Hand-over note after the visit to a builder of gearbox assembly lines.

They press bearings, pins and bushes into housings, and every pressing has to be documented. They need a servo press screw actuator: the unit that turns a belt drive's rotation into the straight push of a ram and reports the force. Frame, motor with brake, belt and controller are theirs. They take 120 a year, at a works cost of at most €9,000 each.

**Work**
- Push 90 kN. Pull 90 kN now and then, when a part jams.
- Stroke 280 mm, approach at 150 mm/s.
- 2.5 million pressings at full force, each over 40 mm.
- Tools weigh up to 50 kg and may push 1 kN sideways. Unloaded, the tool face stays within 0.15 mm of the axis at full stroke.
- Force reading within 1% of full scale, and still right after setters have hit hard tooling with 300 kN.

**What it must fit**
- Frame: ram down; seat 280 mm across, through bore of 185 mm for centring, six M12 on a 220 mm circle, one 8 mm dowel.
- Tools: 95 mm centring, six M10 on a 115 mm circle.
- Pulley: keyed shaft of 40 mm, 80 mm long. The belt pulls it sideways with 6.5 kN, and the drive gives at most 400 N m and 600 rpm there.
- Belt case: four M10 screws at 165 x 160 mm, with 12 mm of shift for tensioning.
- Controller: 24 V DC, 0 to 10 V force input, home signal, five-pole M12 cable.

**Limits**
- Behind the seat: 880 mm long, 320 mm across.
- Their hoist is good for 150 kg.
- Indoors, 10 to 40 °C, with belt dust. Nothing may drip onto the workpieces.

---

**What 90 kN and 400 N m leave open**

I rate the unit at 100 kN both ways and give it 330 mm of stroke, so that punches of different length fit without packing. The drive's limits settle the screw. At 600 rpm, 150 mm/s takes at least 15 mm of lead. A trapezoidal screw of about 35% efficiency then needs 90 kN x 0.015 m / (2π x 0.35) = 614 N m, half as much again as the drive gives. A planetary roller screw would carry the load in less room, but its price would take too much of €9,000. That leaves a ball screw.

A 10 mm lead would need 900 rpm for 150 mm/s. A 25 mm lead needs 398 N m at 90 kN, which leaves nothing for weight and acceleration. At 20 mm the full 100 kN takes 100 kN x 0.020 m / (2π x 0.9) = 354 N m, and 175 mm/s takes 525 rpm.

The screw is 63 x 20 with seven circuits of 12.7 mm balls, ordered for 230 kN dynamic. It lasts (230/100)³ = 12 million turns at full force.

**A ram that swallows its own bearings**

The screw turns and the nut sits inside a hollow 135 mm ram. One bush 80 mm long would not guide it well enough: with 0.05 mm of play the tool face would stray 0.27 mm at 280 mm of stroke. So a second guide travels on the ram's tail. At full stroke the two span 286 mm, and the face strays 0.10 mm.

To get that span, the tail passes over the thrust bearings' carrier, by 104 mm at home. If it stopped short of the carrier, a stroke of 280 mm would still fit, but with 330 mm the unit would reach 896 mm behind the seat, over the limit of 880. Shortening the tail instead would raise the straying to 0.145 mm.

Two bronze keys on the ram's head stop it turning. Each takes 354 N m / (2 x 0.075 m) = 2.4 kN, about 9 N/mm² on its flank. Their line passes 2.5 mm beside the axis, so the ram goes in one way only.

**Tube, not block**

A square body would give flat seats for all fittings. But even if it is only as wide as the tube, 175 mm, it adds 6,600 mm² x 669 mm of steel, or 35 kg. On top of the unit's own 130 kg or so, that breaks the hoist's limit. I use a 175 mm tube of S355 with a 145 mm bore. Its weakest ring, at the 160 mm run-out groove, carries 25 N/mm².

Turning tube and flange from one bar would start from 258 kg of steel, and a forging needs dies that 120 a year do not repay. The flange is therefore a separate 20 mm plate, welded on behind. In pressing it bears against a turned collar on the tube, so the push does not pass through the weld.

**Measuring the force where nothing moves**

A load cell at the ram's nose would read most directly, but its cable would travel with every stroke. I put the sensor between the bearing unit and the tube's rear end. It is one piece of 42CrMo4 with a rim, a hub and a 7 mm web between them. Four gauges on the web should see about +510 and −700 microstrain at 100 kN. With a gauge factor of 2 that gives 1.2 mV/V. The amplifier turns it into 5 V + 40 mV/kN, or 1 to 9 V over the full range.

Against set-up crashes, a shoulder on the bearing cover stands 0.06 mm off the sensor's rim. By estimate it lands at 160 kN and relieves the web.

**Thrust, belt pull and the ends of travel**

Three 60° bearings of 108 kN in tandem take the push: 108 x 3^0.7 = 233 kN. A single one takes the rarer pull. The belt pull goes through a separate NU1009 roller bearing into the rear plate. It floats along the shaft, so all pressing thrust passes the sensor. It carries about 10 kN.

Each end of travel has a 15 mm polyurethane buffer that gives 3 mm, then steel. The ram's head lands on a collar in the tube at 63 N/mm² under full force, and its tail lands on the carrier's flange at 74 N/mm².

**Keeping grease off the workpieces**

The ram points down, so spent grease from the nut collects in its nose behind a plug with an O-ring. A wiper closes the gap around the ram. Lip seals at both ends of the thrust bearings and of the roller bearing hold their grease in and the belt's dust out. The ram displaces 4.7 litres a stroke, which leave through a G1/2 breather.

**Making 120 a year**

Nearly everything is turned from bar, tube or plate and then drilled or milled, with no moulds or dies.
- The tube's bore is honed and its keyways milled, so both need the run-out groove.
- Ground seats in the carrier and support flange get relief grooves for the wheel.
- The ram is 42CrMo4, ground and hard chromed. Bush, guide ring, keys and tip disc are CuSn12 bronze, because they slide on steel or chrome.
- The sensor is hardened to 40 HRC and then ground.
- The amplifier's box and lid are milled from 6061, and the buffers are cut from sheet.

The main bought parts are the ball screw set, bearings, lock nut, seals, circlips, gauges, switch, connectors, nipples, breather, drive key and screws.

**Putting it together as a cartridge**

1. Weld the flange to the tube, relieve it, finish the seats and press in the bush.
2. Fit guide ring and keys to the ram. Press the end ring into the nut, put tip disc and buffer on the screw, feed it into the ram and bolt on the nut.
3. Build the thrust unit, press it onto the journal, tighten the lock nut and bolt on the sensor.
4. Slide this cartridge in from behind. Bolt on the rear plate, then fit the roller bearing and its support flange.
5. Fit front ring, wiper and plug, then the electrics. Proof load and calibrate.

**Check against the brief**

- Push 90 kN: met, rated 100 kN, which puts 350 N/mm² into the sensor's fillets; they yield at 1,100.
- Pull 90 kN now and then: met by the static rating of the single bearing, 198/90 = 2.2 for the axial load alone, and 198/(90 + 4 x 3.5) = 1.9 with the belt's share; it needs 1.
- Stroke and speed: met, 330 mm for 280 and 175 mm/s for 150.
- Drive limits: met, 354 N m of 400, which leaves 46 for weight, seals and acceleration, and 525 rpm of 600.
- 2.5 million pressings: met on the ratings of screw and bearings, 3.3 million together at 100 kN. Fatigue of the web and of the screws in the sensor's hub and rim, and wear of the guides, are to be tested.
- 50 kg tools: met; 0.5 kN is small beside the rated pull.
- 1 kN sideways: met for a push at the ram's face, with about 0.6 N/mm² mean pressure on the guide ring and less on the bush; greased bronze takes at least 5. A long tool raises both.
- Straying within 0.15 mm: met as far as play goes, 0.10 mm with 0.05 mm of play in both guides as fitted. That leaves 0.05 mm for errors of alignment, which are to be measured.
- 1% reading, and the reading after 300 kN: to be tested.
- Frame, tool, shaft and belt-case fits: met, with a 185 mm pilot, 95 mm recess, 40 x 80 mm shaft, screws and dowel as asked, and 15 mm of shift for 12.
- Belt pull of 6.5 kN: met. The roller bearing lasts (44/10)^(10/3) = 140 million turns and needs at most 28 x 2.5 = 70 million. The shaft bends at 46 N/mm², under 200 with its groove's notch; 42CrMo4 stands about 350.
- 24 V, 0 to 10 V, home signal, M12: missed as yet. Wiring and signal range fit, but the amplifier's circuit has still to be designed, and the model has only its bare board. The circuit must make the bridge's 10 V from the 24 V, raise the bridge's 12 mV at 100 kN to 4 V, about 330 times, and pass on the home signal.
- Room: met without the screw's brake, 792 mm long and 273 mm across the plate's corners. That leaves 88 mm of length, and whether the brake fits there beside the belt case is to be checked.
- Hoist: met without the brake. The parts add up to 130 kg, which leaves 20 kg for the brake, once chosen, and the slings.
- Temperature, dust and dripping: to be tested.
- €9,000: not costed. Bought parts and machining must be quoted for 120 a year before release. The ball screw, the welded tube and the absence of tooling serve it.

The screw runs back under load, and the motor's brake holds the ram only through the belt: if the belt breaks or is taken off, ram and tool can fall onto a setter's hands. Holding them without the belt is missed. Before release the screw's own shaft must get a spring-applied brake, which the model that follows does not have yet. Ram and tool weigh 100 kg together and turn the screw with up to 1 kN x 0.020 m / 2π = 3.2 N m, but the brake must also stop them from full speed. Still to be worked out are its torque for that, its place beside the pulley, what keeps its body from turning, and the line that releases it, since all five poles of the M12 cable are taken.

Overrun is open as well. There are no overtravel switches. A rear overrun closes its force inside the carrier, where the sensor cannot see it, and at full speed it can overload the pull bearing. The controller must creep while the home switch is on, which the buyer has still to confirm.

Trade-offs I accept:
- A side load at full stroke comes 3.1 times onto the bush, so tools that bend the ram harder than 1 kN need their own guides.
- The bridge should read 2 to 3% less in pull, so each direction is calibrated by itself. The amplifier's circuit must be given a gain for each to keep within 1%.
- A new sensor needs its overload gap ground anew.
- Screw and thrust bearings must be ordered to these ratings.

design.py (build123d, millimetres) builds the pieces and their assembly, and ends with product, the parts list, where each made piece names the folder of its shop programs. Its other words: bodies: what moves as one, the first standing still; joins: how the copies of a body hold; joints: a tree, each at 0 in the pose drawn; after: joints that move first; stops: copies that meet at the end of a range; couples: gears, screws, belts and cables; cables: drawn only; order: each copy with the way it comes from, and how far; show: about six seconds of the product at work; stands: false if it is held, hung or bolted down; mounted: what a wall, door or bench holds; along: threaded on before the wire is fixed; part_of: the larger machine; yearly: how many are made in a year; spec: the ratings, loads, sizes and flows of such a product; drives: what moves each axis; tools: tool points with their payload; unit: two parts of one bought reducer or screw; harnesses: wires and cables with their ends, holds and runs, cut to length; fills: oil, gas, sand, potting or vacuum in a vessel, not drawn. Part 1 of 3:

FILE: design.py
import math

from build123d import *


# Servo press screw actuator, 100 kN, 330 mm stroke, as sold without its drive.
# A name in _Y is a station along the axis, rearward from the flange's seating face.
# A name in _AT is an angle about the axis, right-handed about +y from +x: 90 is underneath.
# Round pieces are built along z, rearward from their front face.

# Ratings
FORCE = 100000
STROKE = 330
OVERTRAVEL = 2  # from each end of the stroke to its buffer; the drive's absolute encoder keeps the limits
BUFFER_T, BUFFER_GIVE, BUFFER_STRETCH = 15, 3, 1  # each buffer gives a fifth, then the ram lands on steel
EXTENSION = 94
LEAD = 20  # right hand
INPUT_TORQUE, BELT_PULL = 354, 6500  # N m and N at full force, with a pulley of 130
DRIVE_TORQUE = 400  # N m that the press's drive must give, with the tool's weight and speeding up
AXIS_HEIGHT = 125

# Fits and standard screws
# Screws from M6 up are of class 12.9; on bronze, M6 takes 4 N m.
# All that go into steel are set with thread locker, which also seals the three holes that open into a keyway.
EDGE = 0.5
LEAD_IN = 1.5
SPIGOT_PLAY = 0.04
RUNNING_PLAY = 0.1
GUIDE_PLAY, CHROME_T = 0.05, 0.02  # of the ram in bush and bore, over its chrome: it tilts 0.18 mrad at full stroke
BUSH_PRESS = 0.1
SEAL_LEAD_D, SEAL_LEAD_L = 0.6, 1  # the cone at the mouth of a seal's seat
PITCH = {3: 0.5, 4: 0.7, 5: 0.8, 6: 1, 8: 1.25, 10: 1.5, 12: 1.75}
TAP_DRILL = {3: 2.5, 4: 3.3, 5: 4.2, 6: 5, 8: 6.8, 10: 8.5, 12: 10.2}
CLEARANCE = {3: 3.2, 4: 4.5, 5: 5.5, 6: 6.6, 8: 9, 10: 11, 12: 13.5}
COUNTERBORE = {4: (8, 4.5), 5: (9.5, 5.5), 6: (11, 6.5), 8: (14, 9), 10: (17, 11), 12: (20, 13)}  # diameter, depth
CAP_HEAD = {3: (5.5, 2.5), 4: (7, 3), 5: (8.5, 4), 6: (10, 5), 8: (13, 6), 10: (16, 8), 12: (18, 10)}  # ISO 4762: head, key

# Housing tube
TUBE_D, TUBE_L, TUBE_Y = 175, 669, -32
PILOT_D, PILOT_L = 185, 5  # centres the unit in the press frame, and backs the flange
BORE = 145
RUN_OUT_D, RUN_OUT_W, RUN_OUT_FILLET = 160, 20, 0.8  # the hone and the keyways end in this groove
REAR_BORE, REAR_BORE_L, STEP_L = 147, 37, 3  # takes the sensor's lip; its cone leads the ram's head and guide ring in
STOP_BORE, STOP_T = 136, 15  # the ram's head lands on this collar behind the bush, with 63 N/mm2 at full force
BUSH_RECESS_D, BUSH_RECESS = 142, 3  # a puller grips the bush here
KEYWAY_AT, GUIDE_KEY_OFFSET = 135, 2.5  # one lies under the home switch; their line passes beside the axis, so that the ram goes in one way only
KEYWAY_W, KEYWAY_R = 20, 78  # H9
PAD_R = TUBE_D / 2 - 1  # seats of the fittings
NIPPLE_Y, NIPPLE_AT, NIPPLE_SEAT = 370, 210, 14
NIPPLE_THREAD, NIPPLE_TAIL = (8, 1), 5.5  # DIN 71412 A
BREATHER_Y, BREATHER_AT, BREATHER_SEAT = 612, 15, 30  # behind the guide ring's travel
BREATHER_THREAD, BREATHER_TAIL = (20.96, 1.814), 10  # G1/2, for the 150 litres a minute that the ram displaces

# Mounting flange
FLANGE_D, FLANGE_T, FLANGE_FLATS = 250, 20, 224
FLANGE_CIRCLE, FLANGE_HOLES, FLANGE_THREAD, FLANGE_HOLE_AT = 220, 6, 12, 30
FLANGE_COUNTERSINK = 13
DOWEL_D, DOWEL_AT = 8, 60  # H7
WELD_GAP = 0.1  # it slides over the tube up to the pilot

# Front ring, wiper and bush
RING_D, RING_T, RING_BORE = 174, 13, 138
RING_Y = TUBE_Y - RING_T
RING_CIRCLE, RING_SCREWS, RING_SCREW = 158, 4, (5, 16)
RING_SPIGOT = 4
PRY_SLOT_W, PRY_SLOT_DEPTH, PRY_SLOT_AT = 12, 1.5, 135  # two, in the ring's back, to lever it off
WIPER_D, WIPER_W, WIPER_LIP = 145, 7, 3
WIPER_SEAT = 5  # behind the ring's face
BUSH_D, BUSH_L = 148, 80
BUSH_GROOVES = (16, 42, 68)  # the last is fed, and the ram carries grease on to the others
GREASE_GROOVE_W, GREASE_GROOVE_DEPTH = 4, 1
BUSH_Y = TUBE_Y + RING_SPIGOT
STOP_Y = BUSH_Y + BUSH_L + STOP_T
BUSH_HOLE_D, BUSH_HOLE_AT = 3, 0  # under the bush's own nipple

# Ram
RAM_D, RAM_Y, RAM_NOSE = 135, -230, 2
RAM_L, RAM_BORE = 730, 85  # its tail passes over the bearing carrier, so that the guides span 286 at full stroke; the bore is honed
RAM_IN, RAM_OUT = -EXTENSION - OVERTRAVEL, STROKE - EXTENSION + OVERTRAVEL
TOOL_CIRCLE, TOOL_HOLES, TOOL_THREAD = 115, 6, 10
TOOL_DEPTH = 20
RECESS_D, RECESS_DEPTH = 95, 8  # H7, centres the tool
CIRCLIP_GROOVE_D, CIRCLIP_GROOVE_W, CIRCLIP_T, CIRCLIP_AT = 98.5, 3.15, 3, 300  # DIN 472 95 x 3
CIRCLIP_FORM = (8.1, 8.8, 12, 3.5)  # width, lug, gap, eye
PLUG_Z = RECESS_DEPTH + CIRCLIP_GROOVE_W
PLUG_T, PLUG_L, PLUG_LEAD = 4, 12, 2  # its rim, its length with the spigot, and the cone that leads its O-ring into the bore
PLUG_SEAL = (80, 2.5)  # keeps spent grease in the ram
PLUG_GROOVE_D, PLUG_GROOVE_W, PLUG_GROOVE_Z = 81, 3.3, 6.5  # squeezes it by a fifth
PLUG_HOLE_R, PLUG_HOLE_AT = 25, 90
PLUG_THREAD, PLUG_THREAD_DEPTH = 3, 7  # the hole is blind, and takes the screw that draws the plug
RAM_HEAD_D, RAM_HEAD_Z = 144.4, STOP_Y + RAM_OUT + BUFFER_GIVE - RAM_Y  # carries the keys and the nut's grease port
GUIDE_SEAT_D, GUIDE_L, GUIDE_RELIEF_W = 135, 30, 4  # ground in one holding with the shank
SNAP_RING_Z, SNAP_RING_T, SNAP_RING_W = RAM_L - 6, 2.5, 4  # keeps the guide ring on
SNAP_GROOVE_D, SNAP_GROOVE_W = 132.3, 2.7
GUIDE_Z = SNAP_RING_Z - GUIDE_L
STOP_EDGE = 0.2  # the broken edge of the tail's landing face
AIR_HOLE_D, AIR_HOLE_Z, AIR_HOLE_AT = 6, RAM_HEAD_Z + 7, 30  # the ram's inside breathes into the housing
AIR_FLAT_R, AIR_FLAT_L = 70, 14  # a flat on the head leads that air to its front
GUIDE_GROOVE_Z = GUIDE_L / 2  # leads grease round to both keyways
GUIDE_KEY_L, GUIDE_KEY_H, GUIDE_KEY_CORNER = 60, 12, 4.5
GUIDE_KEY_W = KEYWAY_W - 3 * RUNNING_PLAY  # tight in its P9 pocket, and freer in its keyway than the ram in its guides
GUIDE_KEY_SCREW, GUIDE_KEY_SPAN = (6, 12), 20  # in the middle and the front: the plain rear end is the home switch's target
GUIDE_KEY_R = KEYWAY_R - 0.5 - GUIDE_KEY_H
GUIDE_KEY_SETBACK = 7  # from the head's landing face
GUIDE_KEY_Z = RAM_HEAD_Z + GUIDE_KEY_SETBACK + GUIDE_KEY_L / 2

# Force sensor: a rim, a measuring web and a hub, hardened to 40 HRC
SENSOR_Y, SENSOR_T = TUBE_Y + TUBE_L, 28
RIM_BORE, RIM_FRONT_LIP, RIM_REAR_LIP = 140, 5, 2.5
WEB_Z, WEB_T, WEB_FILLET = 8, 7, 1.5  # 1.2 mV/V at full force, and 350 N/mm2 at most in the fillets
HUB_D, HUB_BORE, HUB_Z = 110, 74, 5  # its front face lies behind the rim's
REGISTER_D, REGISTER_L = 80, 3  # centres the bearing cover
HUB_CIRCLE, HUB_SCREWS, HUB_SCREW = 92, 16, (8, 25)  # they carry the pull, and are tightened crosswise to 42 N m
GAUGE_SIZE, GAUGE_TAB = (5, 3, 0.2), (1, 0.8, 0.2)  # the foil's length and its grid lie along the radius
GAUGE_NOSE, GAUGE_TAB_X, GAUGE_TAB_SPAN = 1.5, 2.6, 1.4  # from the grid's middle to the foil's end and to its tabs
GAUGE_INNER_R, GAUGE_OUTER_R = 58.2, 66.8  # the grids' middles: +510 and -700 microstrain at full force
GAUGES = [(GAUGE_INNER_R, 65), (GAUGE_OUTER_R, 85), (GAUGE_INNER_R, 245), (GAUGE_OUTER_R, 265)]  # opposed pairs cancel side loads
SOCKET_Z, SOCKET_AT, SOCKET_SEAT = 19, 345, 14
SOCKET_THREAD, SOCKET_TAIL, LEAD_HOLE_D = (10, 0.75), 6, 6
SOCKET_TAPPED, SOCKET_DRILL, SOCKET_DRILLED = 7.5, 9.2, 11
ELBOW_RISE, ELBOW_ARM = 15.5, 24

# Rear plate
PLATE_W, PLATE_T, PLATE_CORNER = 195, 15, 3
PLATE_Y = SENSOR_Y + SENSOR_T
SLOT_W, SLOT_L, SLOT_GRID = 11, 26, (165, 160)
PLATE_RECESS, PLATE_BORE = 3, 92
REAR_CIRCLE, REAR_SCREWS, REAR_SCREW = 161, 12, (8, 50)  # keyways, breather and socket each lie between two of them
# Lying, the unit is slung round its tube; two lifting threads between the plate's screws turn it upright and lower it, ram down, into the press.
LIFT_HOLES, LIFT_THREAD, LIFT_AT = 2, 10, 15  # for M10 swivel hoist rings of 500 kg each
LIFT_RELIEF = 4  # in the sensor's rim, for their tips

# Support flange: its roller bearing takes the belt's pull into the rear plate, and floats along the shaft so that all thrust passes the sensor
# The NU1009 is tight in both its seats, k5 and N6, and carries 10 kN for 140 million turns
# The flange slides off with outer ring, rollers and both seals; a puller behind the collar's step then draws collar and inner ring.
NU_BORE, NU_D, NU_W = 45, 75, 16
NU_RACE_D, NU_RIB_D, NU_ROLLER, NU_ROLLERS, NU_CAGE = 52.5, 65, 8, 18, (2, 12)
NU_RING_T, NU_RING_W, NU_GROOVE_D, NU_GROOVE_W = 1.5, 2.3, 43.5, 1.6  # a snap ring that the rollers pass over
COLLAR_D, COLLAR_BORE, COLLAR_L, COLLAR_PRESS = 55, 46, 19, 0.02  # the inner ring's shoulder and the front seal's land
COLLAR_NOSE, COLLAR_STEP = (51, 3.5), (50, 5)  # diameter and length of the seal's lead-in and of the puller's step
SUPPORT_SEAL = (COLLAR_D, 72, 8)  # DIN 3760, holds the grease when the ram points down
PLATE_SEAL = (NU_BORE, NU_D, 8)  # keeps the belt's dust out
SUPPORT_D, SUPPORT_T, SUPPORT_SPIGOT, SUPPORT_L = 118, 12, 13, 42
SUPPORT_BOSS_D, SUPPORT_BORE, SUPPORT_SHOULDER = 92, 69, 12
SUPPORT_Y = PLATE_Y + PLATE_T - SUPPORT_SPIGOT
SUPPORT_CIRCLE, SUPPORT_SCREWS, SUPPORT_SCREW = 104, 6, (6, 16)
SUPPORT_GROOVE_D, SUPPORT_GROOVE_W, SUPPORT_CIRCLIP_T = 78, 2.65, 2.5  # DIN 472 75 x 2.5
SUPPORT_CIRCLIP_FORM = (6.6, 7.8, 10, 3)
SUPPORT_GROOVE_Z = SUPPORT_SHOULDER + NU_W

# Thrust bearings, carrier and cover, packed with grease for life between two seals
JOURNAL_D, BEARING_D, BEARING_W, BEARINGS = 50, 110, 27, 4  # seats k5 and H6
BEARING_BALL_D, BEARING_BALLS, CAGE_SECTION = 19.05, 12, (3, 23)
BEARING_SHOULDERS = (0.4, 0.94)  # gap to the balls' circle at the high and the low one, in ball radii
BEARING_MEAN_D = (JOURNAL_D + BEARING_D) / 2
STACK_L = BEARINGS * BEARING_W
RELIEF_W, RELIEF_DEPTH = 2.5, 0.5  # where the grinding wheel runs out
COVER_D, COVER_T, COVER_BORE = 138, 21, 71  # it lies on the sensor's hub
COVER_SPIGOT, COVER_NIP = 3, 0.03  # ground to the measured stack, so that it nips the outer rings before the cover seats
COVER_RELIEF_D, COVER_RELIEF = 86, 2  # clears the turning ring
COVER_SEAL = (60, 75, 8)  # DIN 3760
COVER_CIRCLE, COVER_SCREWS, COVER_SCREW = 124, 16, (6, 25)
COVER_Y = SENSOR_Y + HUB_Z - COVER_T
# Overload stop: at 160 kN the cover's shoulder lands on the sensor's rim. A blow of 440 kN then leaves 840 N/mm2 in the web, which yields at 1100.
OVERLOAD_D, OVERLOAD_GAP = REAR_BORE - 1, 0.06  # ground to the measured sensor, within 0.01
OVERLOAD_Z = COVER_T - HUB_Z - RIM_FRONT_LIP - OVERLOAD_GAP
BEARING_Y = COVER_Y - COVER_SPIGOT - STACK_L
CARRIER_D, CARRIER_FLOOR, CARRIER_BORE = 125, 15, 66
CARRIER_BOSS_D, CARRIER_BOSS_L = 80, 5  # holds the rear buffer
CARRIER_L = STACK_L + COVER_SPIGOT - COVER_NIP
CARRIER_FLANGE_Z = RAM_Y + RAM_L - RAM_IN + BUFFER_GIVE - BEARING_Y  # the ram's tail lands here, so that this overrun passes no force through the sensor
REAR_BUFFER_Y = BEARING_Y - CARRIER_FLOOR - BUFFER_T
SLEEVE_Y, SLEEVE_L = BEARING_Y + STACK_L, COVER_SPIGOT + COVER_T + 2
LOCK_NUT_Y = SLEEVE_Y + SLEEVE_L
LOCK_NUT_D, LOCK_NUT_W, LOCK_PITCH = 70, 14, 1.5

# Ball screw 63 x 20 for high loads, made to order; by ISO 3408-5 it has 230 kN, and lasts 12 million turns at full force
SCREW_D, SCREW_TURNS = 63, 28
CARRIER_SEAL = (SCREW_D, 80, 9)  # runs behind the track, and holds the bearings' grease when the ram points down
CARRIER_SEAL_Z = -SEAL_LEAD_L - CARRIER_SEAL[2]
BALL_D, BALL_CIRCLE = 12.7, 65
TRACK_R, CONTACT_ANGLE, TRACK_PLAY = 0.52 * BALL_D, 45, 0.01  # each flank of the gothic arch
CIRCUITS, CIRCUIT_BALLS, FIRST_CIRCUIT_Z = 7, 16, 32  # each is one turn, closed by its own return
CROSSOVER_ARC, CROSSOVER_LIFT, CROSSOVER_D = 60, 6.3, 13.2  # where the balls climb back over the screw's land
RETURN_SIZE, RETURN_SLANT, RETURN_LEDGE, RETURN_SEAT_R = (48, 22), 25, 1.5, 38
NUT_WIPER_D, NUT_WIPER_W, NUT_WIPER_SEAT = 80, 7, 8  # one in each end
END_RING_D, END_RING_BORE, END_RING_T = 91, 66, 3  # keeps the front wiper in, and gives the front buffer a whole face
END_RING_SPIGOT, END_RING_PRESS = 4, 0.1  # in a ground H7 seat; the ram's cone keeps it from leaving
NUT_D, NUT_L, NUT_BORE, NUT_FLANGE_D, NUT_FLANGE_T = 95, 210, 67, 126, 20
NUT_GREASE_D, NUT_FLAT = 3, 2  # the flat along its body leads the air in the ram to its air hole
NUT_CIRCLE, NUT_SCREWS, NUT_SCREW = 111, 12, (8, 35)
NUT_PIN, NUT_PIN_AT, NUT_PIN_DEPTH = (6, 16), 255, 10  # the nut seats only with its grease hole and flat at the ram's holes
NUT_Y = REAR_BUFFER_Y + RAM_IN - NUT_L
NUT_BODY_L = NUT_L - NUT_FLANGE_T
NUT_WELL_D, NUT_WELL_Z = NUT_FLANGE_D + 1, NUT_Y + NUT_BODY_L - RAM_Y  # the bore of the ram's tail
NUT_SEAT_Z, NUT_SEAT_CONE = NUT_Y - END_RING_T - 1 - RAM_Y, 4  # the cone leads the tip disc into the ram
REAR_BUFFER_D, REAR_BUFFER_BORE = 95, CARRIER_BOSS_D - BUFFER_STRETCH  # meets the nut's flange inside its screws
FRONT_BUFFER_Y = NUT_Y - END_RING_T - RAM_OUT - BUFFER_T
SCREW_Y = FRONT_BUFFER_Y + BUFFER_T - 1  # where the track begins: the front wiper never leaves it
LOCK_THREAD_Y, JOURNAL_END_Y = LOCK_NUT_Y - 3, LOCK_NUT_Y + LOCK_NUT_W + 2
INPUT_D, INPUT_L, INPUT_Y = 40, 80, SUPPORT_Y + SUPPORT_L + 3  # keyed shaft 40 k6
INPUT_CENTRE = (12, 25)
DRIVE_KEY, DRIVE_KEY_DEPTH, DRIVE_KEY_AT = (70, 12, 8), 5, 270  # DIN 6885 A

# Tip disc: the screw turns in its sealed ball bearing, so that the disc only slides in the ram, and its buffer meets the nut without turning
TIP_D, TIP_BEARING_D, TIP_BEARING_W, TIP_RING_D = 30, 62, 16, 40.2  # 6206-2RS, seats j5 and H7
TIP_L, TIP_NECK_D, TIP_NECK_L = 21, 36, 7
TIP_GROOVE_W = 1.6  # for a circlip DIN 471 30 x 1.5, whose sizes follow
TIP_CIRCLIP_T = 1.5  # ring thickness
TIP_CIRCLIP_LUG = 5  # height of the lugs, across the ring
TIP_CIRCLIP_B = 3.5  # ring's width opposite the gap
TIP_CIRCLIP_HOLE = 2  # plier holes
TIP_CIRCLIP_WIDE = 4  # width of a lug, along the ring
TIP_CIRCLIP_GROOVE = 28.6  # groove diameter
TIP_CIRCLIP_GAP = 4.2  # gap between the lugs, fitted
TIP_BEARING_Y = SCREW_Y - TIP_NECK_L - TIP_BEARING_W
DISC_D, DISC_T, DISC_BORE = RAM_BORE - 0.2, 16, 55
DISC_BOSS_D, DISC_BOSS_L = 68, 10  # holds the front buffer
DISC_GROOVE_D, DISC_GROOVE_W, DISC_CIRCLIP_T = 65, 2.15, 2  # DIN 472 62 x 2
DISC_CIRCLIP_FORM = (5.5, 7.3, 8, 2.5)
DISC_FLUTE_D, DISC_FLUTE_CIRCLE, DISC_FLUTES = 12, 88, 6  # they pass the air
DISC_Y = FRONT_BUFFER_Y - DISC_T
DISC_BEARING_Z = TIP_BEARING_Y - DISC_Y
FRONT_BUFFER_D, FRONT_BUFFER_BORE = 80, DISC_BOSS_D - BUFFER_STRETCH  # pushes 4.5 kN, of the 5.6 that the bearing takes; it is renewed through the ram's plug

# Grease: with the ram 58 out, one nipple stands over the nut's drilling and one over the guide ring's groove, midway between the keyways
GREASE_TURNS = 19.5  # from the track's start: the half turn puts the nut's hole in the middle of a land
GREASE_HOLE_D, GREASE_HOLE_Z = 5, SCREW_Y + LEAD * (GREASE_TURNS + NIPPLE_AT / 360) - RAM_Y
GREASE_STROKE = round(RAM_Y + GREASE_HOLE_Z - NIPPLE_Y)
NIPPLES = [(NIPPLE_Y, NIPPLE_AT), (BUSH_Y + BUSH_GROOVES[-1], BUSH_HOLE_AT),
           (RAM_Y + GUIDE_Z + GUIDE_GROOVE_Z - GREASE_STROKE, KEYWAY_AT - 90)]

# Home switch, cable clips and amplifier
SWITCH_Y, SWITCH_AT, SWITCH_SIZE = 457, KEYWAY_AT, (40, 12, 7)
SWITCH_SPAN, SWITCH_SCREW = 28, (4, 8)
PROBE_D, PROBE_HOLE_D, PROBE_GAP = 8, 8.2, 0.5  # sunk in a keyway's floor, it sees only the key, over the last 12 of the return
PROBE_SEAL_CORD, PROBE_SEAL_SEAT = 1.5, (10.5, 2)
PROBE_SEAL_MOUTH = PROBE_SEAL_SEAT[0] + 2 * EDGE  # the countersink leads the ring in, and the probe's tapered tip then opens it
CABLE_D = 5
CLIP_W, CLIP_T, CLIP_LINER, CLIP_REACH, CLIP_SCREW = 12, 0.8, 1.5, 11.5, (5, 8)
CLIP_HEIGHT, CLIP_LEGS = CABLE_D / 2 + CLIP_LINER + CLIP_T, 2 * CLIP_T + 0.2
CLIPS = [(460, 310, -90), (SWITCH_Y + CLIP_REACH, 40, 180)]  # station, angle, turn
BOX_Y, BOX_AT = 300, 0
BOX_L, BOX_W, BOX_H, BOX_CORNER = 90, 64, 30, 4
BOX_FLOOR, POCKET_L, POCKET_W, POCKET_CORNER = 4, 70, 56, 6.5
BOX_SCREW, BOX_SPAN = (5, 12), 58
SEALING_RING_D, SEALING_RING_T = 9, 1  # under their heads
BOX_GRIP = BOX_FLOOR + SEALING_RING_T
PORT_Z, GLAND_SPAN = 18, 22
GLAND_THREAD, GLAND_TAIL, GLAND_H = (12, 1.5), 10, 19
OUTLET_THREAD, OUTLET_TAIL = (16, 1.5), 8
BOSS_D, BOSS_H, BOSS_GRID = 8, 10, (34, 40)
BOARD_SIZE, BOARD_SCREW = (44, 50, 1.6), (3, 6)
BOARD_Z = BOX_FLOOR + BOSS_H
HEADERS = {"J1": (-1, -GLAND_SPAN / 2), "J2": (-1, GLAND_SPAN / 2), "J3": (1, 0)}  # end of the board and place across it
GASKET_T, GASKET_SQUEEZE = 2, 0.4  # 50 Shore A
LID_T, LID_GRID, LID_SCREW = 7, (80, 54), (4, 12)
LID_Z = BOX_H + GASKET_T - GASKET_SQUEEZE
PAD_W, SWITCH_PAD_L, BOX_PAD_L, CLIP_PAD_L = 50, SWITCH_SIZE[0] + 2, BOX_L + 2, 36  # flats milled across the tube

UP = (Align.CENTER, Align.CENTER, Align.MIN)
DOWN = (Align.CENTER, Align.CENTER, Align.MAX)
FLIP = Rot(180, 0, 0)


def on_axis(y=0, turn=0):
    """A place on the actuator's axis, with z rearward."""
    return Location((0, y, AXIS_HEIGHT), (-90, 0, 0)) * Rot(0, 0, turn)


def radial(z, angle, r):
    """A place on a round piece, with z outward and x forward."""
    return Rot(0, 0, angle) * Pos(r, 0, z) * Rot(0, 90, 0)


def tube_pad(y, angle):
    return radial(y - TUBE_Y, angle, PAD_R)


def on_tube(y, angle):
    return on_axis() * radial(y, angle, PAD_R)


def bolt_circle(d, count, z=0, start=0, forward=False):
    """Places on a circle, facing rearward or forward."""
    return [Rot(0, 0, start + 360 * k / count) * Pos(d / 2, 0, z) * Rot(180 * forward, 0, 0) for k in range(count)]


def nut_holes(z=0):
    return bolt_circle(NUT_CIRCLE, NUT_SCREWS, z)


def nut_pin_hole(z):
    return bolt_circle(NUT_CIRCLE, 1, z, NUT_PIN_AT)[0]


def key_holes(z=0):
    return [Pos(x, 0, z) for x in (0, GUIDE_KEY_SPAN)]


def pair(span, z=0):
    return [Pos(side * span / 2, 0, z) for side in (-1, 1)]


def corners(grid, z=0):
    return [Pos(i * grid[0] / 2, j * grid[1] / 2, z) for i in (-1, 1) for j in (-1, 1)]


def grip(screw, thickness):
    """What a counterbore leaves under a screw's head."""
    return thickness - COUNTERBORE[screw[0]][1]


def thread_depth(screw, clamped):
    """The tap goes two pitches past the screw's tip."""
    return math.ceil(screw[1] - clamped + 2 * PITCH[screw[0]])


def profile(*points):
    """Half the section of a turned piece, from (diameter, z) pairs."""
    with BuildSketch(Plane.XZ) as half:
        with BuildLine():
            Polyline(*[(d / 2, z) for d, z in points], close=True)
        make_face()
    return half.sketch


def hexagon(flats, z=0):
    with BuildSketch(Plane.XY.offset(z)) as outline:
        RegularPolygon(flats / 2, 6, major_radius=False, rotation=30)
    return outline.sketch


def tapped(d, depth):
    """The room of a blind tapped hole below z = 0, drilled three pitches deeper."""
    core, floor = TAP_DRILL[d], depth + 3 * PITCH[d]
    with BuildPart() as hole:
        revolve(profile((0, 0), (d, 0), (d, -depth), (core, -depth), (core, -floor), (0, -floor - 0.3 * core)), Axis.Z)
    return hole.part


def counterbored(screw, thickness):
    """The room of a counterbored hole below z = 0."""
    hole_d, (d, depth) = CLEARANCE[screw[0]], COUNTERBORE[screw[0]]
    with BuildPart() as hole:
        revolve(profile((0, 0), (d, 0), (d, -depth), (hole_d, -depth), (hole_d, -thickness), (0, -thickness)), Axis.Z)
    return hole.part


KEY_LINE = Rot(0, 0, KEYWAY_AT + 90) * Pos(GUIDE_KEY_OFFSET, 0, 0)
KEY_POCKETS = [KEY_LINE * radial(GUIDE_KEY_Z, side, GUIDE_KEY_R) for side in (-90, 90)]
PLUG_HOLE = bolt_circle(2 * PLUG_HOLE_R, 1, start=PLUG_HOLE_AT, forward=True)[0]
GLAND_PORTS = [Pos(-BOX_L / 2, side * GLAND_SPAN / 2, PORT_Z) * Rot(0, -90, 0) for side in (-1, 1)]
OUTLET_PORT = Pos(BOX_L / 2, 0, PORT_Z) * Rot(0, 90, 0)


# Housing


def make_housing_tube():
    flange_z, seat_z, stop_z = -TUBE_Y, RING_SPIGOT + BUSH_L, STOP_Y - TUBE_Y
    wall, step_z = PAD_R - BORE / 2 + 1, TUBE_L - REAR_BORE_L
    with BuildPart() as tube:
        revolve(profile(
            (BUSH_D + 2 * EDGE, 0), (TUBE_D - 2 * EDGE, 0), (TUBE_D, EDGE), (TUBE_D, flange_z - PILOT_L),
            (PILOT_D - 2, flange_z - PILOT_L), (PILOT_D, flange_z - PILOT_L + 1), (PILOT_D, flange_z), (TUBE_D, flange_z),
            (TUBE_D, TUBE_L - EDGE), (TUBE_D - 2 * EDGE, TUBE_L), (REAR_BORE + LEAD_IN, TUBE_L), (REAR_BORE, TUBE_L - LEAD_IN),
            (REAR_BORE, step_z), (BORE, step_z - STEP_L),
            (BORE, stop_z + RUN_OUT_W + LEAD_IN), (BORE + 2 * EDGE, stop_z + RUN_OUT_W), (RUN_OUT_D, stop_z + RUN_OUT_W), (RUN_OUT_D, stop_z),
            (STOP_BORE + 2 * EDGE, stop_z), (STOP_BORE, stop_z - EDGE), (STOP_BORE, seat_z + BUSH_RECESS), (BUSH_RECESS_D, seat_z + BUSH_RECESS),
            (BUSH_RECESS_D, seat_z), (BUSH_D, seat_z), (BUSH_D, 2 * EDGE)), Axis.Z)
        fillet([edge for edge in tube.edges().filter_by(GeomType.CIRCLE) if math.isclose(edge.radius, RUN_OUT_D / 2)], RUN_OUT_FILLET)
        with BuildSketch(Plane.XY.offset(TUBE_L)):  # both keyways, open to the rear, where the keys come in
            with Locations(KEY_LINE):
                Rectangle(KEYWAY_W, 2 * KEYWAY_R)
        extrude(amount=stop_z + RUN_OUT_W - TUBE_L, mode=Mode.SUBTRACT)
        with Locations(*bolt_circle(RING_CIRCLE, RING_SCREWS, forward=True)):
            add(tapped(RING_SCREW[0], thread_depth(RING_SCREW, grip(RING_SCREW, RING_T))), mode=Mode.SUBTRACT)
        with Locations(*bolt_circle(REAR_CIRCLE, REAR_SCREWS, TUBE_L)):
            add(tapped(REAR_SCREW[0], thread_depth(REAR_SCREW, grip(REAR_SCREW, PLATE_T) + SENSOR_T)), mode=Mode.SUBTRACT)
        for places, seat, thread in ((NIPPLES, NIPPLE_SEAT, NIPPLE_THREAD), ([(BREATHER_Y, BREATHER_AT)], BREATHER_SEAT, BREATHER_THREAD)):
            with Locations(*[tube_pad(*place) for place in places]):  # spot-faced ports
                Cylinder(seat / 2, 2, align=UP, mode=Mode.SUBTRACT)
                Cylinder(thread[0] / 2, wall, align=DOWN, mode=Mode.SUBTRACT)
        with Locations(tube_pad(SWITCH_Y, SWITCH_AT)):
            Box(SWITCH_PAD_L, PAD_W, 2, align=UP, mode=Mode.SUBTRACT)
            Cylinder(PROBE_HOLE_D / 2, wall, align=DOWN, mode=Mode.SUBTRACT)
            Cylinder(PROBE_SEAL_SEAT[0] / 2, PROBE_SEAL_SEAT[1], align=DOWN, mode=Mode.SUBTRACT)
            Cone(PROBE_SEAL_SEAT[0] / 2, PROBE_SEAL_MOUTH / 2, EDGE, align=DOWN, mode=Mode.SUBTRACT)
            with Locations(*pair(SWITCH_SPAN)):
                add(tapped(SWITCH_SCREW[0], thread_depth(SWITCH_SCREW, grip(SWITCH_SCREW, SWITCH_SIZE[2]))), mode=Mode.SUBTRACT)
        with Locations(tube_pad(BOX_Y, BOX_AT)):
            Box(BOX_PAD_L, PAD_W, 2, align=UP, mode=Mode.SUBTRACT)
            with Locations(*pair(BOX_SPAN)):
                add(tapped(BOX_SCREW[0], thread_depth(BOX_SCREW, BOX_GRIP)), mode=Mode.SUBTRACT)
        with Locations(*[tube_pad(y, angle) for y, angle, _ in CLIPS]):
            Box(CLIP_PAD_L, PAD_W, 2, align=UP, mode=Mode.SUBTRACT)
            add(tapped(CLIP_SCREW[0], thread_depth(CLIP_SCREW, CLIP_LEGS)), mode=Mode.SUBTRACT)
    return tube.part


def make_mounting_flange():
    bore = TUBE_D + WELD_GAP
    with BuildPart() as flange:
        with BuildSketch():
            Circle(FLANGE_D / 2)
            Circle(bore / 2, mode=Mode.SUBTRACT)
        extrude(amount=FLANGE_T)
        chamfer(flange.edges().filter_by(GeomType.CIRCLE), EDGE)
        Box(FLANGE_FLATS, FLANGE_D + 2, FLANGE_T, align=UP, mode=Mode.INTERSECT)
        with Locations(*bolt_circle(FLANGE_CIRCLE, FLANGE_HOLES, start=FLANGE_HOLE_AT, forward=True)):
            CounterSinkHole(FLANGE_THREAD / 2, FLANGE_COUNTERSINK / 2, counter_sink_angle=90)
        with PolarLocations(FLANGE_CIRCLE / 2, 1, DOWEL_AT):
            Hole(DOWEL_D / 2)
    return flange.part


def make_front_bush():
    with BuildPart() as bush:
        d = BUSH_D + BUSH_PRESS
        revolve(profile(
            (RAM_D, EDGE), (RAM_D + 2 * EDGE, 0), (d - 2 * EDGE, 0), (d, EDGE), (d, BUSH_L - LEAD_IN), (d - 2 * EDGE, BUSH_L),
            (RAM_D + 2 * EDGE, BUSH_L), (RAM_D, BUSH_L - LEAD_IN)), Axis.Z)
        with Locations(*[(0, 0, z) for z in BUSH_GROOVES]):
            Cylinder(RAM_D / 2 + GREASE_GROOVE_DEPTH, GREASE_GROOVE_W, mode=Mode.SUBTRACT)
        with Locations(radial(BUSH_GROOVES[-1], BUSH_HOLE_AT, 0)):
            Cylinder(BUSH_HOLE_D / 2, BUSH_D, align=UP, mode=Mode.SUBTRACT)
    return bush.part


def make_front_ring():
    end, spigot = RING_T + RING_SPIGOT, BUSH_D - RUNNING_PLAY
    with BuildPart() as ring:
        revolve(profile(
            (RING_BORE, EDGE), (RING_BORE + 2 * EDGE, 0), (RING_D - 2 * EDGE, 0), (RING_D, EDGE), (RING_D, RING_T - EDGE),
            (RING_D - 2 * EDGE, RING_T), (spigot, RING_T), (spigot, end - 0.3), (spigot - 0.6, end), (WIPER_D + SEAL_LEAD_D, end),
            (WIPER_D, end - SEAL_LEAD_L), (WIPER_D, WIPER_SEAT), (RING_BORE, WIPER_SEAT)), Axis.Z)
        with Locations(*bolt_circle(RING_CIRCLE, RING_SCREWS, forward=True)):
            add(counterbored(RING_SCREW, RING_T), mode=Mode.SUBTRACT)
        with Locations(*bolt_circle(TUBE_D, 2, RING_T, PRY_SLOT_AT)):
            Cylinder(PRY_SLOT_W / 2, PRY_SLOT_DEPTH, align=DOWN, mode=Mode.SUBTRACT)
    return ring.part


def make_wiper():
    with BuildPart() as wiper:
        revolve(profile(
            (WIPER_D, 0), (WIPER_D, WIPER_W), (RAM_D + 2, WIPER_W), (RAM_D + 1, 0), (RAM_D - 0.3, -WIPER_LIP),
            (RAM_D + 1.2, -WIPER_LIP), (RING_BORE - 0.2, 0)), Axis.Z)
    return wiper.part


def make_rear_buffer():
    with BuildPart() as buffer:
        Cylinder(REAR_BUFFER_D / 2, BUFFER_T, align=UP)
        Hole(REAR_BUFFER_BORE / 2)
    return buffer.part


def make_rear_plate():
    with BuildPart() as plate:
        with BuildSketch():
            RectangleRounded(PLATE_W, PLATE_W, PLATE_CORNER)
            with GridLocations(*SLOT_GRID, 2, 2):  # the drive's case slides in these to tension its belt
                SlotOverall(SLOT_L, SLOT_W, rotation=90, mode=Mode.SUBTRACT)
        extrude(amount=PLATE_T)
        chamfer([edge for face in plate.faces().filter_by(Axis.Z) for edge in face.outer_wire().edges()], EDGE)
        revolve(profile(  # the recess centres on the sensor's rim and clears its hub
            (0, 0), (REAR_BORE + 2 * EDGE, 0), (REAR_BORE, EDGE), (REAR_BORE, PLATE_RECESS), (PLATE_BORE + 2 * EDGE, PLATE_RECESS),
            (PLATE_BORE, PLATE_RECESS + EDGE), (PLATE_BORE, PLATE_T - EDGE), (PLATE_BORE + 2 * EDGE, PLATE_T), (0, PLATE_T)), Axis.Z, mode=Mode.SUBTRACT)
        with Locations(*bolt_circle(REAR_CIRCLE, REAR_SCREWS, PLATE_T)):
            add(counterbored(REAR_SCREW, PLATE_T), mode=Mode.SUBTRACT)
        with PolarLocations(SUPPORT_CIRCLE / 2, SUPPORT_SCREWS):
            Hole(SUPPORT_SCREW[0] / 2)
        with PolarLocations(REAR_CIRCLE / 2, LIFT_HOLES, LIFT_AT):
            Hole(LIFT_THREAD / 2)
    return plate.part


def make_grease_nipple():
    with BuildPart() as nipple:
        d = NIPPLE_THREAD[0]
        revolve(profile(
            (2.5, -NIPPLE_TAIL), (d - 1.2, -NIPPLE_TAIL), (d, 0.6 - NIPPLE_TAIL), (d, 0), (6, 3), (4.9, 4.4), (4.9, 5.8), (6.5, 6.8), (6.5, 7.9),
            (3.2, 10.5), (2, 10.5), (2, 10), (0, 10), (0, 9.2), (2.5, 9.2)), Axis.Z)
        extrude(hexagon(9), amount=3)
        Cylinder(1.25, 3, align=UP, mode=Mode.SUBTRACT)
        with Locations((0, 0, 9.6)):  # the ball that closes it
            Sphere(0.9)
    return nipple.part


def make_breather():
    with BuildPart() as breather:
        d = BREATHER_THREAD[0]
        revolve(profile((0, -BREATHER_TAIL), (d - 2, -BREATHER_TAIL), (d, 1 - BREATHER_TAIL), (d, 6), (18, 12), (0, 12)), Axis.Z)
        extrude(hexagon(24), amount=6)
        with Locations((0, 0, -BREATHER_TAIL)):  # open up to its porous cap
            Cylinder(7.5, BREATHER_TAIL + 10, align=UP, mode=Mode.SUBTRACT)
    return breather.part


# Ram


def make_ram():
    d, plug_seat = RAM_D - GUIDE_PLAY - 2 * CHROME_T, PLUG_Z + PLUG_T
    relief, shank_z, seat_z = GUIDE_SEAT_D - 2 * RELIEF_DEPTH, RAM_HEAD_Z - GUIDE_RELIEF_W, GUIDE_Z + GUIDE_RELIEF_W
    with BuildPart() as ram:
        revolve(profile(
            (RECESS_D, EDGE), (RECESS_D + 2 * EDGE, 0), (d - RAM_NOSE, 0), (d, RAM_NOSE), (d, shank_z),
            (relief, shank_z), (relief, RAM_HEAD_Z), (RAM_HEAD_D, RAM_HEAD_Z),
            (RAM_HEAD_D, GUIDE_Z), (relief, GUIDE_Z), (relief, seat_z),
            (GUIDE_SEAT_D, seat_z), (GUIDE_SEAT_D, RAM_L - LEAD_IN), (GUIDE_SEAT_D - 2 * EDGE, RAM_L),
            (NUT_WELL_D + 2 * STOP_EDGE, RAM_L), (NUT_WELL_D, RAM_L - STOP_EDGE), (NUT_WELL_D, NUT_WELL_Z),
            (NUT_D + 2 * EDGE, NUT_WELL_Z), (NUT_D, NUT_WELL_Z - LEAD_IN), (NUT_D, NUT_SEAT_Z), (RAM_BORE + 2 * NUT_SEAT_CONE, NUT_SEAT_Z),
            (RAM_BORE, NUT_SEAT_Z - NUT_SEAT_CONE), (RAM_BORE, plug_seat + PLUG_LEAD), (RAM_BORE + LEAD_IN, plug_seat), (RECESS_D, plug_seat)), Axis.Z)
        with BuildSketch(Plane.XZ):
            with Locations((SNAP_GROOVE_D / 2, SNAP_RING_Z)):
                Rectangle(SNAP_RING_W, SNAP_GROOVE_W, align=Align.MIN)
        revolve(axis=Axis.Z, mode=Mode.SUBTRACT)
        with Locations((0, 0, RECESS_DEPTH)):
            Cylinder(CIRCLIP_GROOVE_D / 2, CIRCLIP_GROOVE_W, align=UP, mode=Mode.SUBTRACT)
        with Locations(*bolt_circle(TOOL_CIRCLE, TOOL_HOLES, forward=True)):
            add(tapped(TOOL_THREAD, TOOL_DEPTH), mode=Mode.SUBTRACT)
        with Locations(*nut_holes(NUT_WELL_Z)):
            add(tapped(NUT_SCREW[0], thread_depth(NUT_SCREW, NUT_FLANGE_T)), mode=Mode.SUBTRACT)
        with Locations(nut_pin_hole(NUT_WELL_Z)):
            Cylinder(NUT_PIN[0] / 2, NUT_PIN_DEPTH, align=DOWN, mode=Mode.SUBTRACT)
        with BuildSketch(*KEY_POCKETS):
            RectangleRounded(GUIDE_KEY_L, GUIDE_KEY_W, GUIDE_KEY_CORNER)
        extrude(amount=GUIDE_KEY_H, mode=Mode.SUBTRACT)
        with Locations(*KEY_POCKETS), Locations(*key_holes()):
            add(tapped(GUIDE_KEY_SCREW[0], thread_depth(GUIDE_KEY_SCREW, grip(GUIDE_KEY_SCREW, GUIDE_KEY_H))), mode=Mode.SUBTRACT)
        with Locations(radial(GREASE_HOLE_Z, NIPPLE_AT, 0)):
            Cylinder(GREASE_HOLE_D / 2, RAM_D, align=UP, mode=Mode.SUBTRACT)
        with Locations(radial(AIR_HOLE_Z, AIR_HOLE_AT, 0)):
            Cylinder(AIR_HOLE_D / 2, RAM_D, align=UP, mode=Mode.SUBTRACT)
        with Locations(radial(RAM_HEAD_Z, AIR_HOLE_AT, AIR_FLAT_R)):
            Box(2 * AIR_FLAT_L, RAM_D, RAM_HEAD_D / 2 - AIR_FLAT_R + 1, align=UP, mode=Mode.SUBTRACT)
    return ram.part


def make_guide_ring():
    with BuildPart() as ring:
        Cylinder((BORE - GUIDE_PLAY) / 2, GUIDE_L, align=UP)
        Hole((GUIDE_SEAT_D - BUSH_PRESS) / 2)
        chamfer(ring.edges().filter_by(GeomType.CIRCLE), EDGE)
        with BuildSketch(Plane.XZ):
            with Locations((BORE / 2, GUIDE_GROOVE_Z)):
                Rectangle(2 * GREASE_GROOVE_DEPTH, GREASE_GROOVE_W)
        revolve(axis=Axis.Z, mode=Mode.SUBTRACT)
    return ring.part


def make_snap_ring(groove_d, thickness, width):
    with BuildPart() as ring:
        with BuildSketch():
            Circle(groove_d / 2 + width)
            Circle(groove_d / 2, mode=Mode.SUBTRACT)
            Rectangle(groove_d, width, align=(Align.MIN, Align.CENTER), mode=Mode.SUBTRACT)
        extrude(amount=thickness)
    return ring.part


def make_guide_key():
    with BuildPart() as key:
        with BuildSketch():
            RectangleRounded(GUIDE_KEY_L - RUNNING_PLAY, GUIDE_KEY_W, GUIDE_KEY_CORNER)
        extrude(amount=GUIDE_KEY_H)
        chamfer(key.edges().group_by(Axis.Z)[-1], EDGE)
        with Locations(*key_holes(GUIDE_KEY_H)):
            add(counterbored(GUIDE_KEY_SCREW, GUIDE_KEY_H), mode=Mode.SUBTRACT)
    return key.part


def make_ram_plug():
    rim, spigot, groove_end = RECESS_D - 2 * RUNNING_PLAY, RAM_BORE - RUNNING_PLAY, PLUG_GROOVE_Z + PLUG_GROOVE_W
    with BuildPart() as plug:
        revolve(profile(
            (0, 0), (rim - 2 * EDGE, 0), (rim, EDGE), (rim, PLUG_T - EDGE), (rim - 2 * EDGE, PLUG_T), (spigot, PLUG_T),
            (spigot, PLUG_GROOVE_Z), (PLUG_GROOVE_D, PLUG_GROOVE_Z), (PLUG_GROOVE_D, groove_end), (spigot, groove_end),
            (spigot, PLUG_L - EDGE), (spigot - 2 * EDGE, PLUG_L), (0, PLUG_L)), Axis.Z)
        with Locations(PLUG_HOLE):
            add(tapped(PLUG_THREAD, PLUG_THREAD_DEPTH), mode=Mode.SUBTRACT)
    return plug.part


def make_o_ring(bore, cord):
    with BuildPart() as ring:
        Torus((bore + cord) / 2, cord / 2)
    return ring.part


def make_circlip(groove_d, thickness, width, lug, gap, eye):
    r = groove_d / 2
    with BuildPart() as circlip:
        with BuildSketch():
            Circle(r)
            with Locations((0.2 * width, 0)):  # it thins toward the lugs
                Circle(r - 0.8 * width, mode=Mode.SUBTRACT)
            eyes = [(r - lug + eye, side * (gap / 2 + eye)) for side in (-1, 1)]
            with Locations(*eyes):
                Circle(lug / 2)
            Circle(r, mode=Mode.INTERSECT)
            Rectangle(2 * r, gap, align=(Align.MIN, Align.CENTER), mode=Mode.SUBTRACT)
            with Locations(*eyes):
                Circle(eye / 2, mode=Mode.SUBTRACT)
        extrude(amount=thickness)
    return circlip.part


# Ball screw


def in_track(z):
    """A place on the nut's axis, with x toward the track at that height."""
    return Pos(0, 0, z) * Rot(0, 0, 360 * (NUT_Y + z - SCREW_Y) / LEAD)


def on_circuit(angle):
    """The balls' middle line, from the middle of their return."""
    share = min(max(angle / CROSSOVER_ARC + 0.5, 0), 1)
    swing = math.pi * share ** 2 * (3 - 2 * share)
    r, z = BALL_CIRCLE / 2 + CROSSOVER_LIFT * math.sin(swing), LEAD * (angle / 360 + math.cos(swing) / 2)
    return Vector(r, 0, z).rotate(Axis.Z, angle)


def track_section(play=TRACK_PLAY):
    """Two gothic arches, square to the helix: a ball touches the flanks and clears the roots."""
    with BuildSketch(Plane((BALL_CIRCLE / 2, 0, 0), x_dir=(1, 0, 0), z_dir=(0, math.pi * BALL_CIRCLE, LEAD))) as section:
        Circle(BALL_D)
        for centre in PolarLocations(TRACK_R - BALL_D / 2 - play, 4, CONTACT_ANGLE).local_locations:
            with Locations(centre):
                Circle(TRACK_R, mode=Mode.INTERSECT)
    return section.sketch


def ball_track(play=TRACK_PLAY):
    """One turn of the room between screw and nut."""
    with BuildPart() as track:
        with BuildLine():
            Helix(LEAD, LEAD, BALL_CIRCLE / 2)
        sweep(track_section(play), is_frenet=True)
    return track.part


# The returns stand over the screw's land, evenly spaced round the nut.
CIRCUIT_SEATS = [in_track(FIRST_CIRCUIT_Z + k * (LEAD + LEAD / CIRCUITS)) * Rot(0, 0, 180) for k in range(CIRCUITS)]
RETURN_SEAT = radial(0, 0, RETURN_SEAT_R) * Rot(0, 0, 90 - RETURN_SLANT)


def return_window(play=0):
    """The stepped opening in the nut's wall."""
    length, width = (size - play for size in RETURN_SIZE)
    with BuildPart() as window:
        with BuildSketch(RETURN_SEAT):
            SlotOverall(length, width)
        extrude(amount=-RETURN_SEAT_R / 2)
        with BuildSketch(RETURN_SEAT):
            SlotOverall(length + 2 * RETURN_LEDGE, width + 2 * RETURN_LEDGE)
        extrude(amount=BALL_D)
    return window.part

def make_ball_screw():
    shoulder, thread, journal_end, shaft = (y - SCREW_Y for y in (BEARING_Y, LOCK_THREAD_Y, JOURNAL_END_Y, INPUT_Y))
    seat, groove = journal_end + COLLAR_L - EDGE, journal_end + COLLAR_L + NU_W
    neck, land = INPUT_D - RELIEF_DEPTH, NU_BORE - RUNNING_PLAY
    undercut, relief, end = JOURNAL_D - 2 * RELIEF_DEPTH, JOURNAL_D - 1.5 * LOCK_PITCH, shaft + INPUT_L
    with BuildPart() as screw:
        revolve(profile((0, 0), (SCREW_D, 0), (SCREW_D, shoulder - LEAD_IN), (SCREW_D - 2 * EDGE, shoulder), (0, shoulder)), Axis.Z)
        with Locations(*[(0, 0, LEAD * turn) for turn in range(-1, SCREW_TURNS)]):
            add(ball_track(), mode=Mode.SUBTRACT)
        extrude(Pos(0, 0, SCREW_TURNS * LEAD) * track_section(), amount=SCREW_D / 2, mode=Mode.SUBTRACT)  # the track runs out before the seal's land
        revolve(profile(
            (0, shoulder), (undercut, shoulder), (undercut, shoulder + LEAD_IN), (JOURNAL_D, shoulder + RELIEF_W),
            (JOURNAL_D, thread - 3), (relief, thread - 3), (relief, thread), (JOURNAL_D, thread),
            (JOURNAL_D, journal_end - 0.8), (JOURNAL_D - 1.6, journal_end), (0, journal_end)), Axis.Z)
        revolve(profile(  # each step passes what sits on the one before: lock nut, collar, inner ring, seal
            (0, journal_end), (COLLAR_BORE, journal_end), (COLLAR_BORE, seat - 1), (NU_BORE, seat), (NU_BORE, groove),
            (NU_GROOVE_D, groove), (NU_GROOVE_D, groove + NU_GROOVE_W), (land, groove + NU_GROOVE_W), (land, shaft - LEAD_IN), (land - 2 * EDGE, shaft),
            (neck + 2 * EDGE, shaft), (neck, shaft + EDGE), (neck, shaft + LEAD_IN), (INPUT_D, shaft + RELIEF_W),
            (INPUT_D, end - 1), (INPUT_D - 2, end), (0, end)), Axis.Z)
        tip, clip = -TIP_NECK_L - TIP_L, -TIP_NECK_L - TIP_BEARING_W
        revolve(profile(
            (0, 0), (TIP_NECK_D, 0), (TIP_NECK_D, -TIP_NECK_L), (TIP_D, -TIP_NECK_L), (TIP_D, clip), (TIP_CIRCLIP_GROOVE, clip),
            (TIP_CIRCLIP_GROOVE, clip - TIP_GROOVE_W), (TIP_D, clip - TIP_GROOVE_W), (TIP_D, tip + 1), (TIP_D - 2 * EDGE, tip), (0, tip)), Axis.Z)
        with BuildSketch(radial(shaft + INPUT_L / 2, DRIVE_KEY_AT, INPUT_D / 2 - DRIVE_KEY_DEPTH)):
            SlotOverall(*DRIVE_KEY[:2])
        extrude(amount=DRIVE_KEY[2], mode=Mode.SUBTRACT)
        with Locations((0, 0, end)):  # a tapped centre, for the pulley's end washer
            add(tapped(*INPUT_CENTRE), mode=Mode.SUBTRACT)
    return screw.part


def make_ball_nut():
    body, wiper_floor = NUT_D - SPIGOT_PLAY, END_RING_SPIGOT + NUT_WIPER_W
    with BuildPart() as nut:
        revolve(profile(
            (NUT_BORE, wiper_floor), (NUT_WIPER_D, wiper_floor), (NUT_WIPER_D, EDGE), (NUT_WIPER_D + 2 * EDGE, 0), (body - 2, 0), (body, LEAD_IN), (body, NUT_BODY_L),
            (NUT_FLANGE_D, NUT_BODY_L), (NUT_FLANGE_D, NUT_L - EDGE), (NUT_FLANGE_D - 2 * EDGE, NUT_L), (NUT_WIPER_D, NUT_L),
            (NUT_WIPER_D, NUT_L - NUT_WIPER_SEAT), (NUT_BORE, NUT_L - NUT_WIPER_SEAT)), Axis.Z)
        with Locations(*[in_track(z) for z in range(-LEAD // 2, NUT_L, LEAD)]):
            add(ball_track(), mode=Mode.SUBTRACT)
        with Locations(*CIRCUIT_SEATS):
            add(return_window(), mode=Mode.SUBTRACT)
        with Locations(*nut_holes(NUT_L)):
            Hole(CLEARANCE[NUT_SCREW[0]] / 2, NUT_FLANGE_T)
        with Locations(nut_pin_hole(NUT_L)):
            Hole(CLEARANCE[NUT_PIN[0]] / 2, NUT_FLANGE_T)
        with Locations(radial(RAM_Y + GREASE_HOLE_Z - NUT_Y, NIPPLE_AT, 0)):
            Cylinder(NUT_GREASE_D / 2, NUT_D, align=UP, mode=Mode.SUBTRACT)
        with Locations(radial(0, AIR_HOLE_AT, NUT_D / 2)):
            Box(2 * (RAM_Y + AIR_HOLE_Z + AIR_HOLE_D / 2 + 1 - NUT_Y), NUT_D, 2 * NUT_FLAT, mode=Mode.SUBTRACT)
    return nut.part


def make_ball_return():
    stations = [on_circuit(k * CROSSOVER_ARC / 10) for k in range(-8, 9)]
    with BuildPart() as insert:  # about the nut's axis; the ram's bore keeps it on its ledge
        Cylinder((NUT_D - RUNNING_PLAY) / 2, 2 * LEAD, rotation=(0, 0, 180))
        Cylinder(NUT_BORE / 2, 2 * LEAD, rotation=(0, 0, 180), mode=Mode.SUBTRACT)
        add(return_window(SPIGOT_PLAY), mode=Mode.INTERSECT)
        with BuildLine():
            first = bend = ThreePointArc(*stations[:3])
            for station in stations[3:]:
                bend = TangentArc(bend @ 1, station, tangent=bend % 1)
        with BuildSketch(Plane(first @ 0, x_dir=Axis.Z.direction.cross(first % 0), z_dir=first % 0)):
            Circle(CROSSOVER_D / 2)
        sweep(mode=Mode.SUBTRACT)
    return insert.part


def make_ball_circuit():
    loop = Edge.make_spline([on_circuit(angle) for angle in range(-CROSSOVER_ARC, 360 - CROSSOVER_ARC, 3)], periodic=True)
    with BuildPart() as balls:  # the loose balls of one turn and its return
        with Locations(*[loop @ (k / CIRCUIT_BALLS) for k in range(CIRCUIT_BALLS)]):
            Sphere(BALL_D / 2)
    return balls.part


def make_nut_wiper():
    with BuildPart() as wiper:  # its rib runs in the screw's track
        Cylinder(NUT_WIPER_D / 2, NUT_WIPER_W, align=UP)
        Hole(SCREW_D / 2 + RUNNING_PLAY)
        with Locations(Pos(0, 0, -LEAD / 3) * Rot(0, 0, -120)):
            add(ball_track(-RUNNING_PLAY))
        Cylinder(NUT_D / 2, NUT_WIPER_W, align=UP, mode=Mode.INTERSECT)
    return wiper.part


def make_nut_end_ring():
    spigot, end = NUT_WIPER_D + END_RING_PRESS, END_RING_T + END_RING_SPIGOT
    with BuildPart() as ring:
        revolve(profile(
            (END_RING_BORE, EDGE), (END_RING_BORE + 2 * EDGE, 0), (END_RING_D - 2 * EDGE, 0), (END_RING_D, EDGE), (END_RING_D, END_RING_T),
            (spigot, END_RING_T), (spigot, end - EDGE), (spigot - EDGE, end), (END_RING_BORE, end)), Axis.Z)
    return ring.part


def make_nut_pin():
    with BuildPart() as pin:
        Cylinder(NUT_PIN[0] / 2, NUT_PIN[1], align=UP)
        chamfer(pin.edges().filter_by(GeomType.CIRCLE), 0.1 * NUT_PIN[0])
    return pin.part


def make_tip_disc():
    floor, end = DISC_BEARING_Z + TIP_BEARING_W, DISC_T + DISC_BOSS_L
    with BuildPart() as disc:
        revolve(profile(
            (TIP_BEARING_D, 1), (TIP_BEARING_D + 2 * EDGE, 0), (DISC_D - 2 * LEAD_IN, 0), (DISC_D, LEAD_IN), (DISC_D, DISC_T - EDGE),
            (DISC_D - 2 * EDGE, DISC_T), (DISC_BOSS_D, DISC_T), (DISC_BOSS_D, end - 1), (DISC_BOSS_D - 2, end),
            (DISC_BORE + 2 * EDGE, end), (DISC_BORE, end - EDGE), (DISC_BORE, floor), (TIP_BEARING_D, floor)), Axis.Z)
        with Locations((0, 0, DISC_BEARING_Z)):
            Cylinder(DISC_GROOVE_D / 2, DISC_GROOVE_W, align=DOWN, mode=Mode.SUBTRACT)
        with PolarLocations(DISC_FLUTE_CIRCLE / 2, DISC_FLUTES):
            Hole(DISC_FLUTE_D / 2)
    return disc.part


def plain_ring(d, bore, width, edge):
    with BuildPart() as ring:
        Cylinder(d / 2, width, align=UP)
        Hole(bore / 2)
        chamfer(ring.edges().filter_by(GeomType.CIRCLE), edge)
    return ring.part


def make_tip_bearing_outer_ring():
    return plain_ring(TIP_BEARING_D, TIP_RING_D + RUNNING_PLAY, TIP_BEARING_W, EDGE)  # with its balls and seals


def make_tip_bearing_inner_ring():
    return plain_ring(TIP_RING_D, TIP_D, TIP_BEARING_W, EDGE)
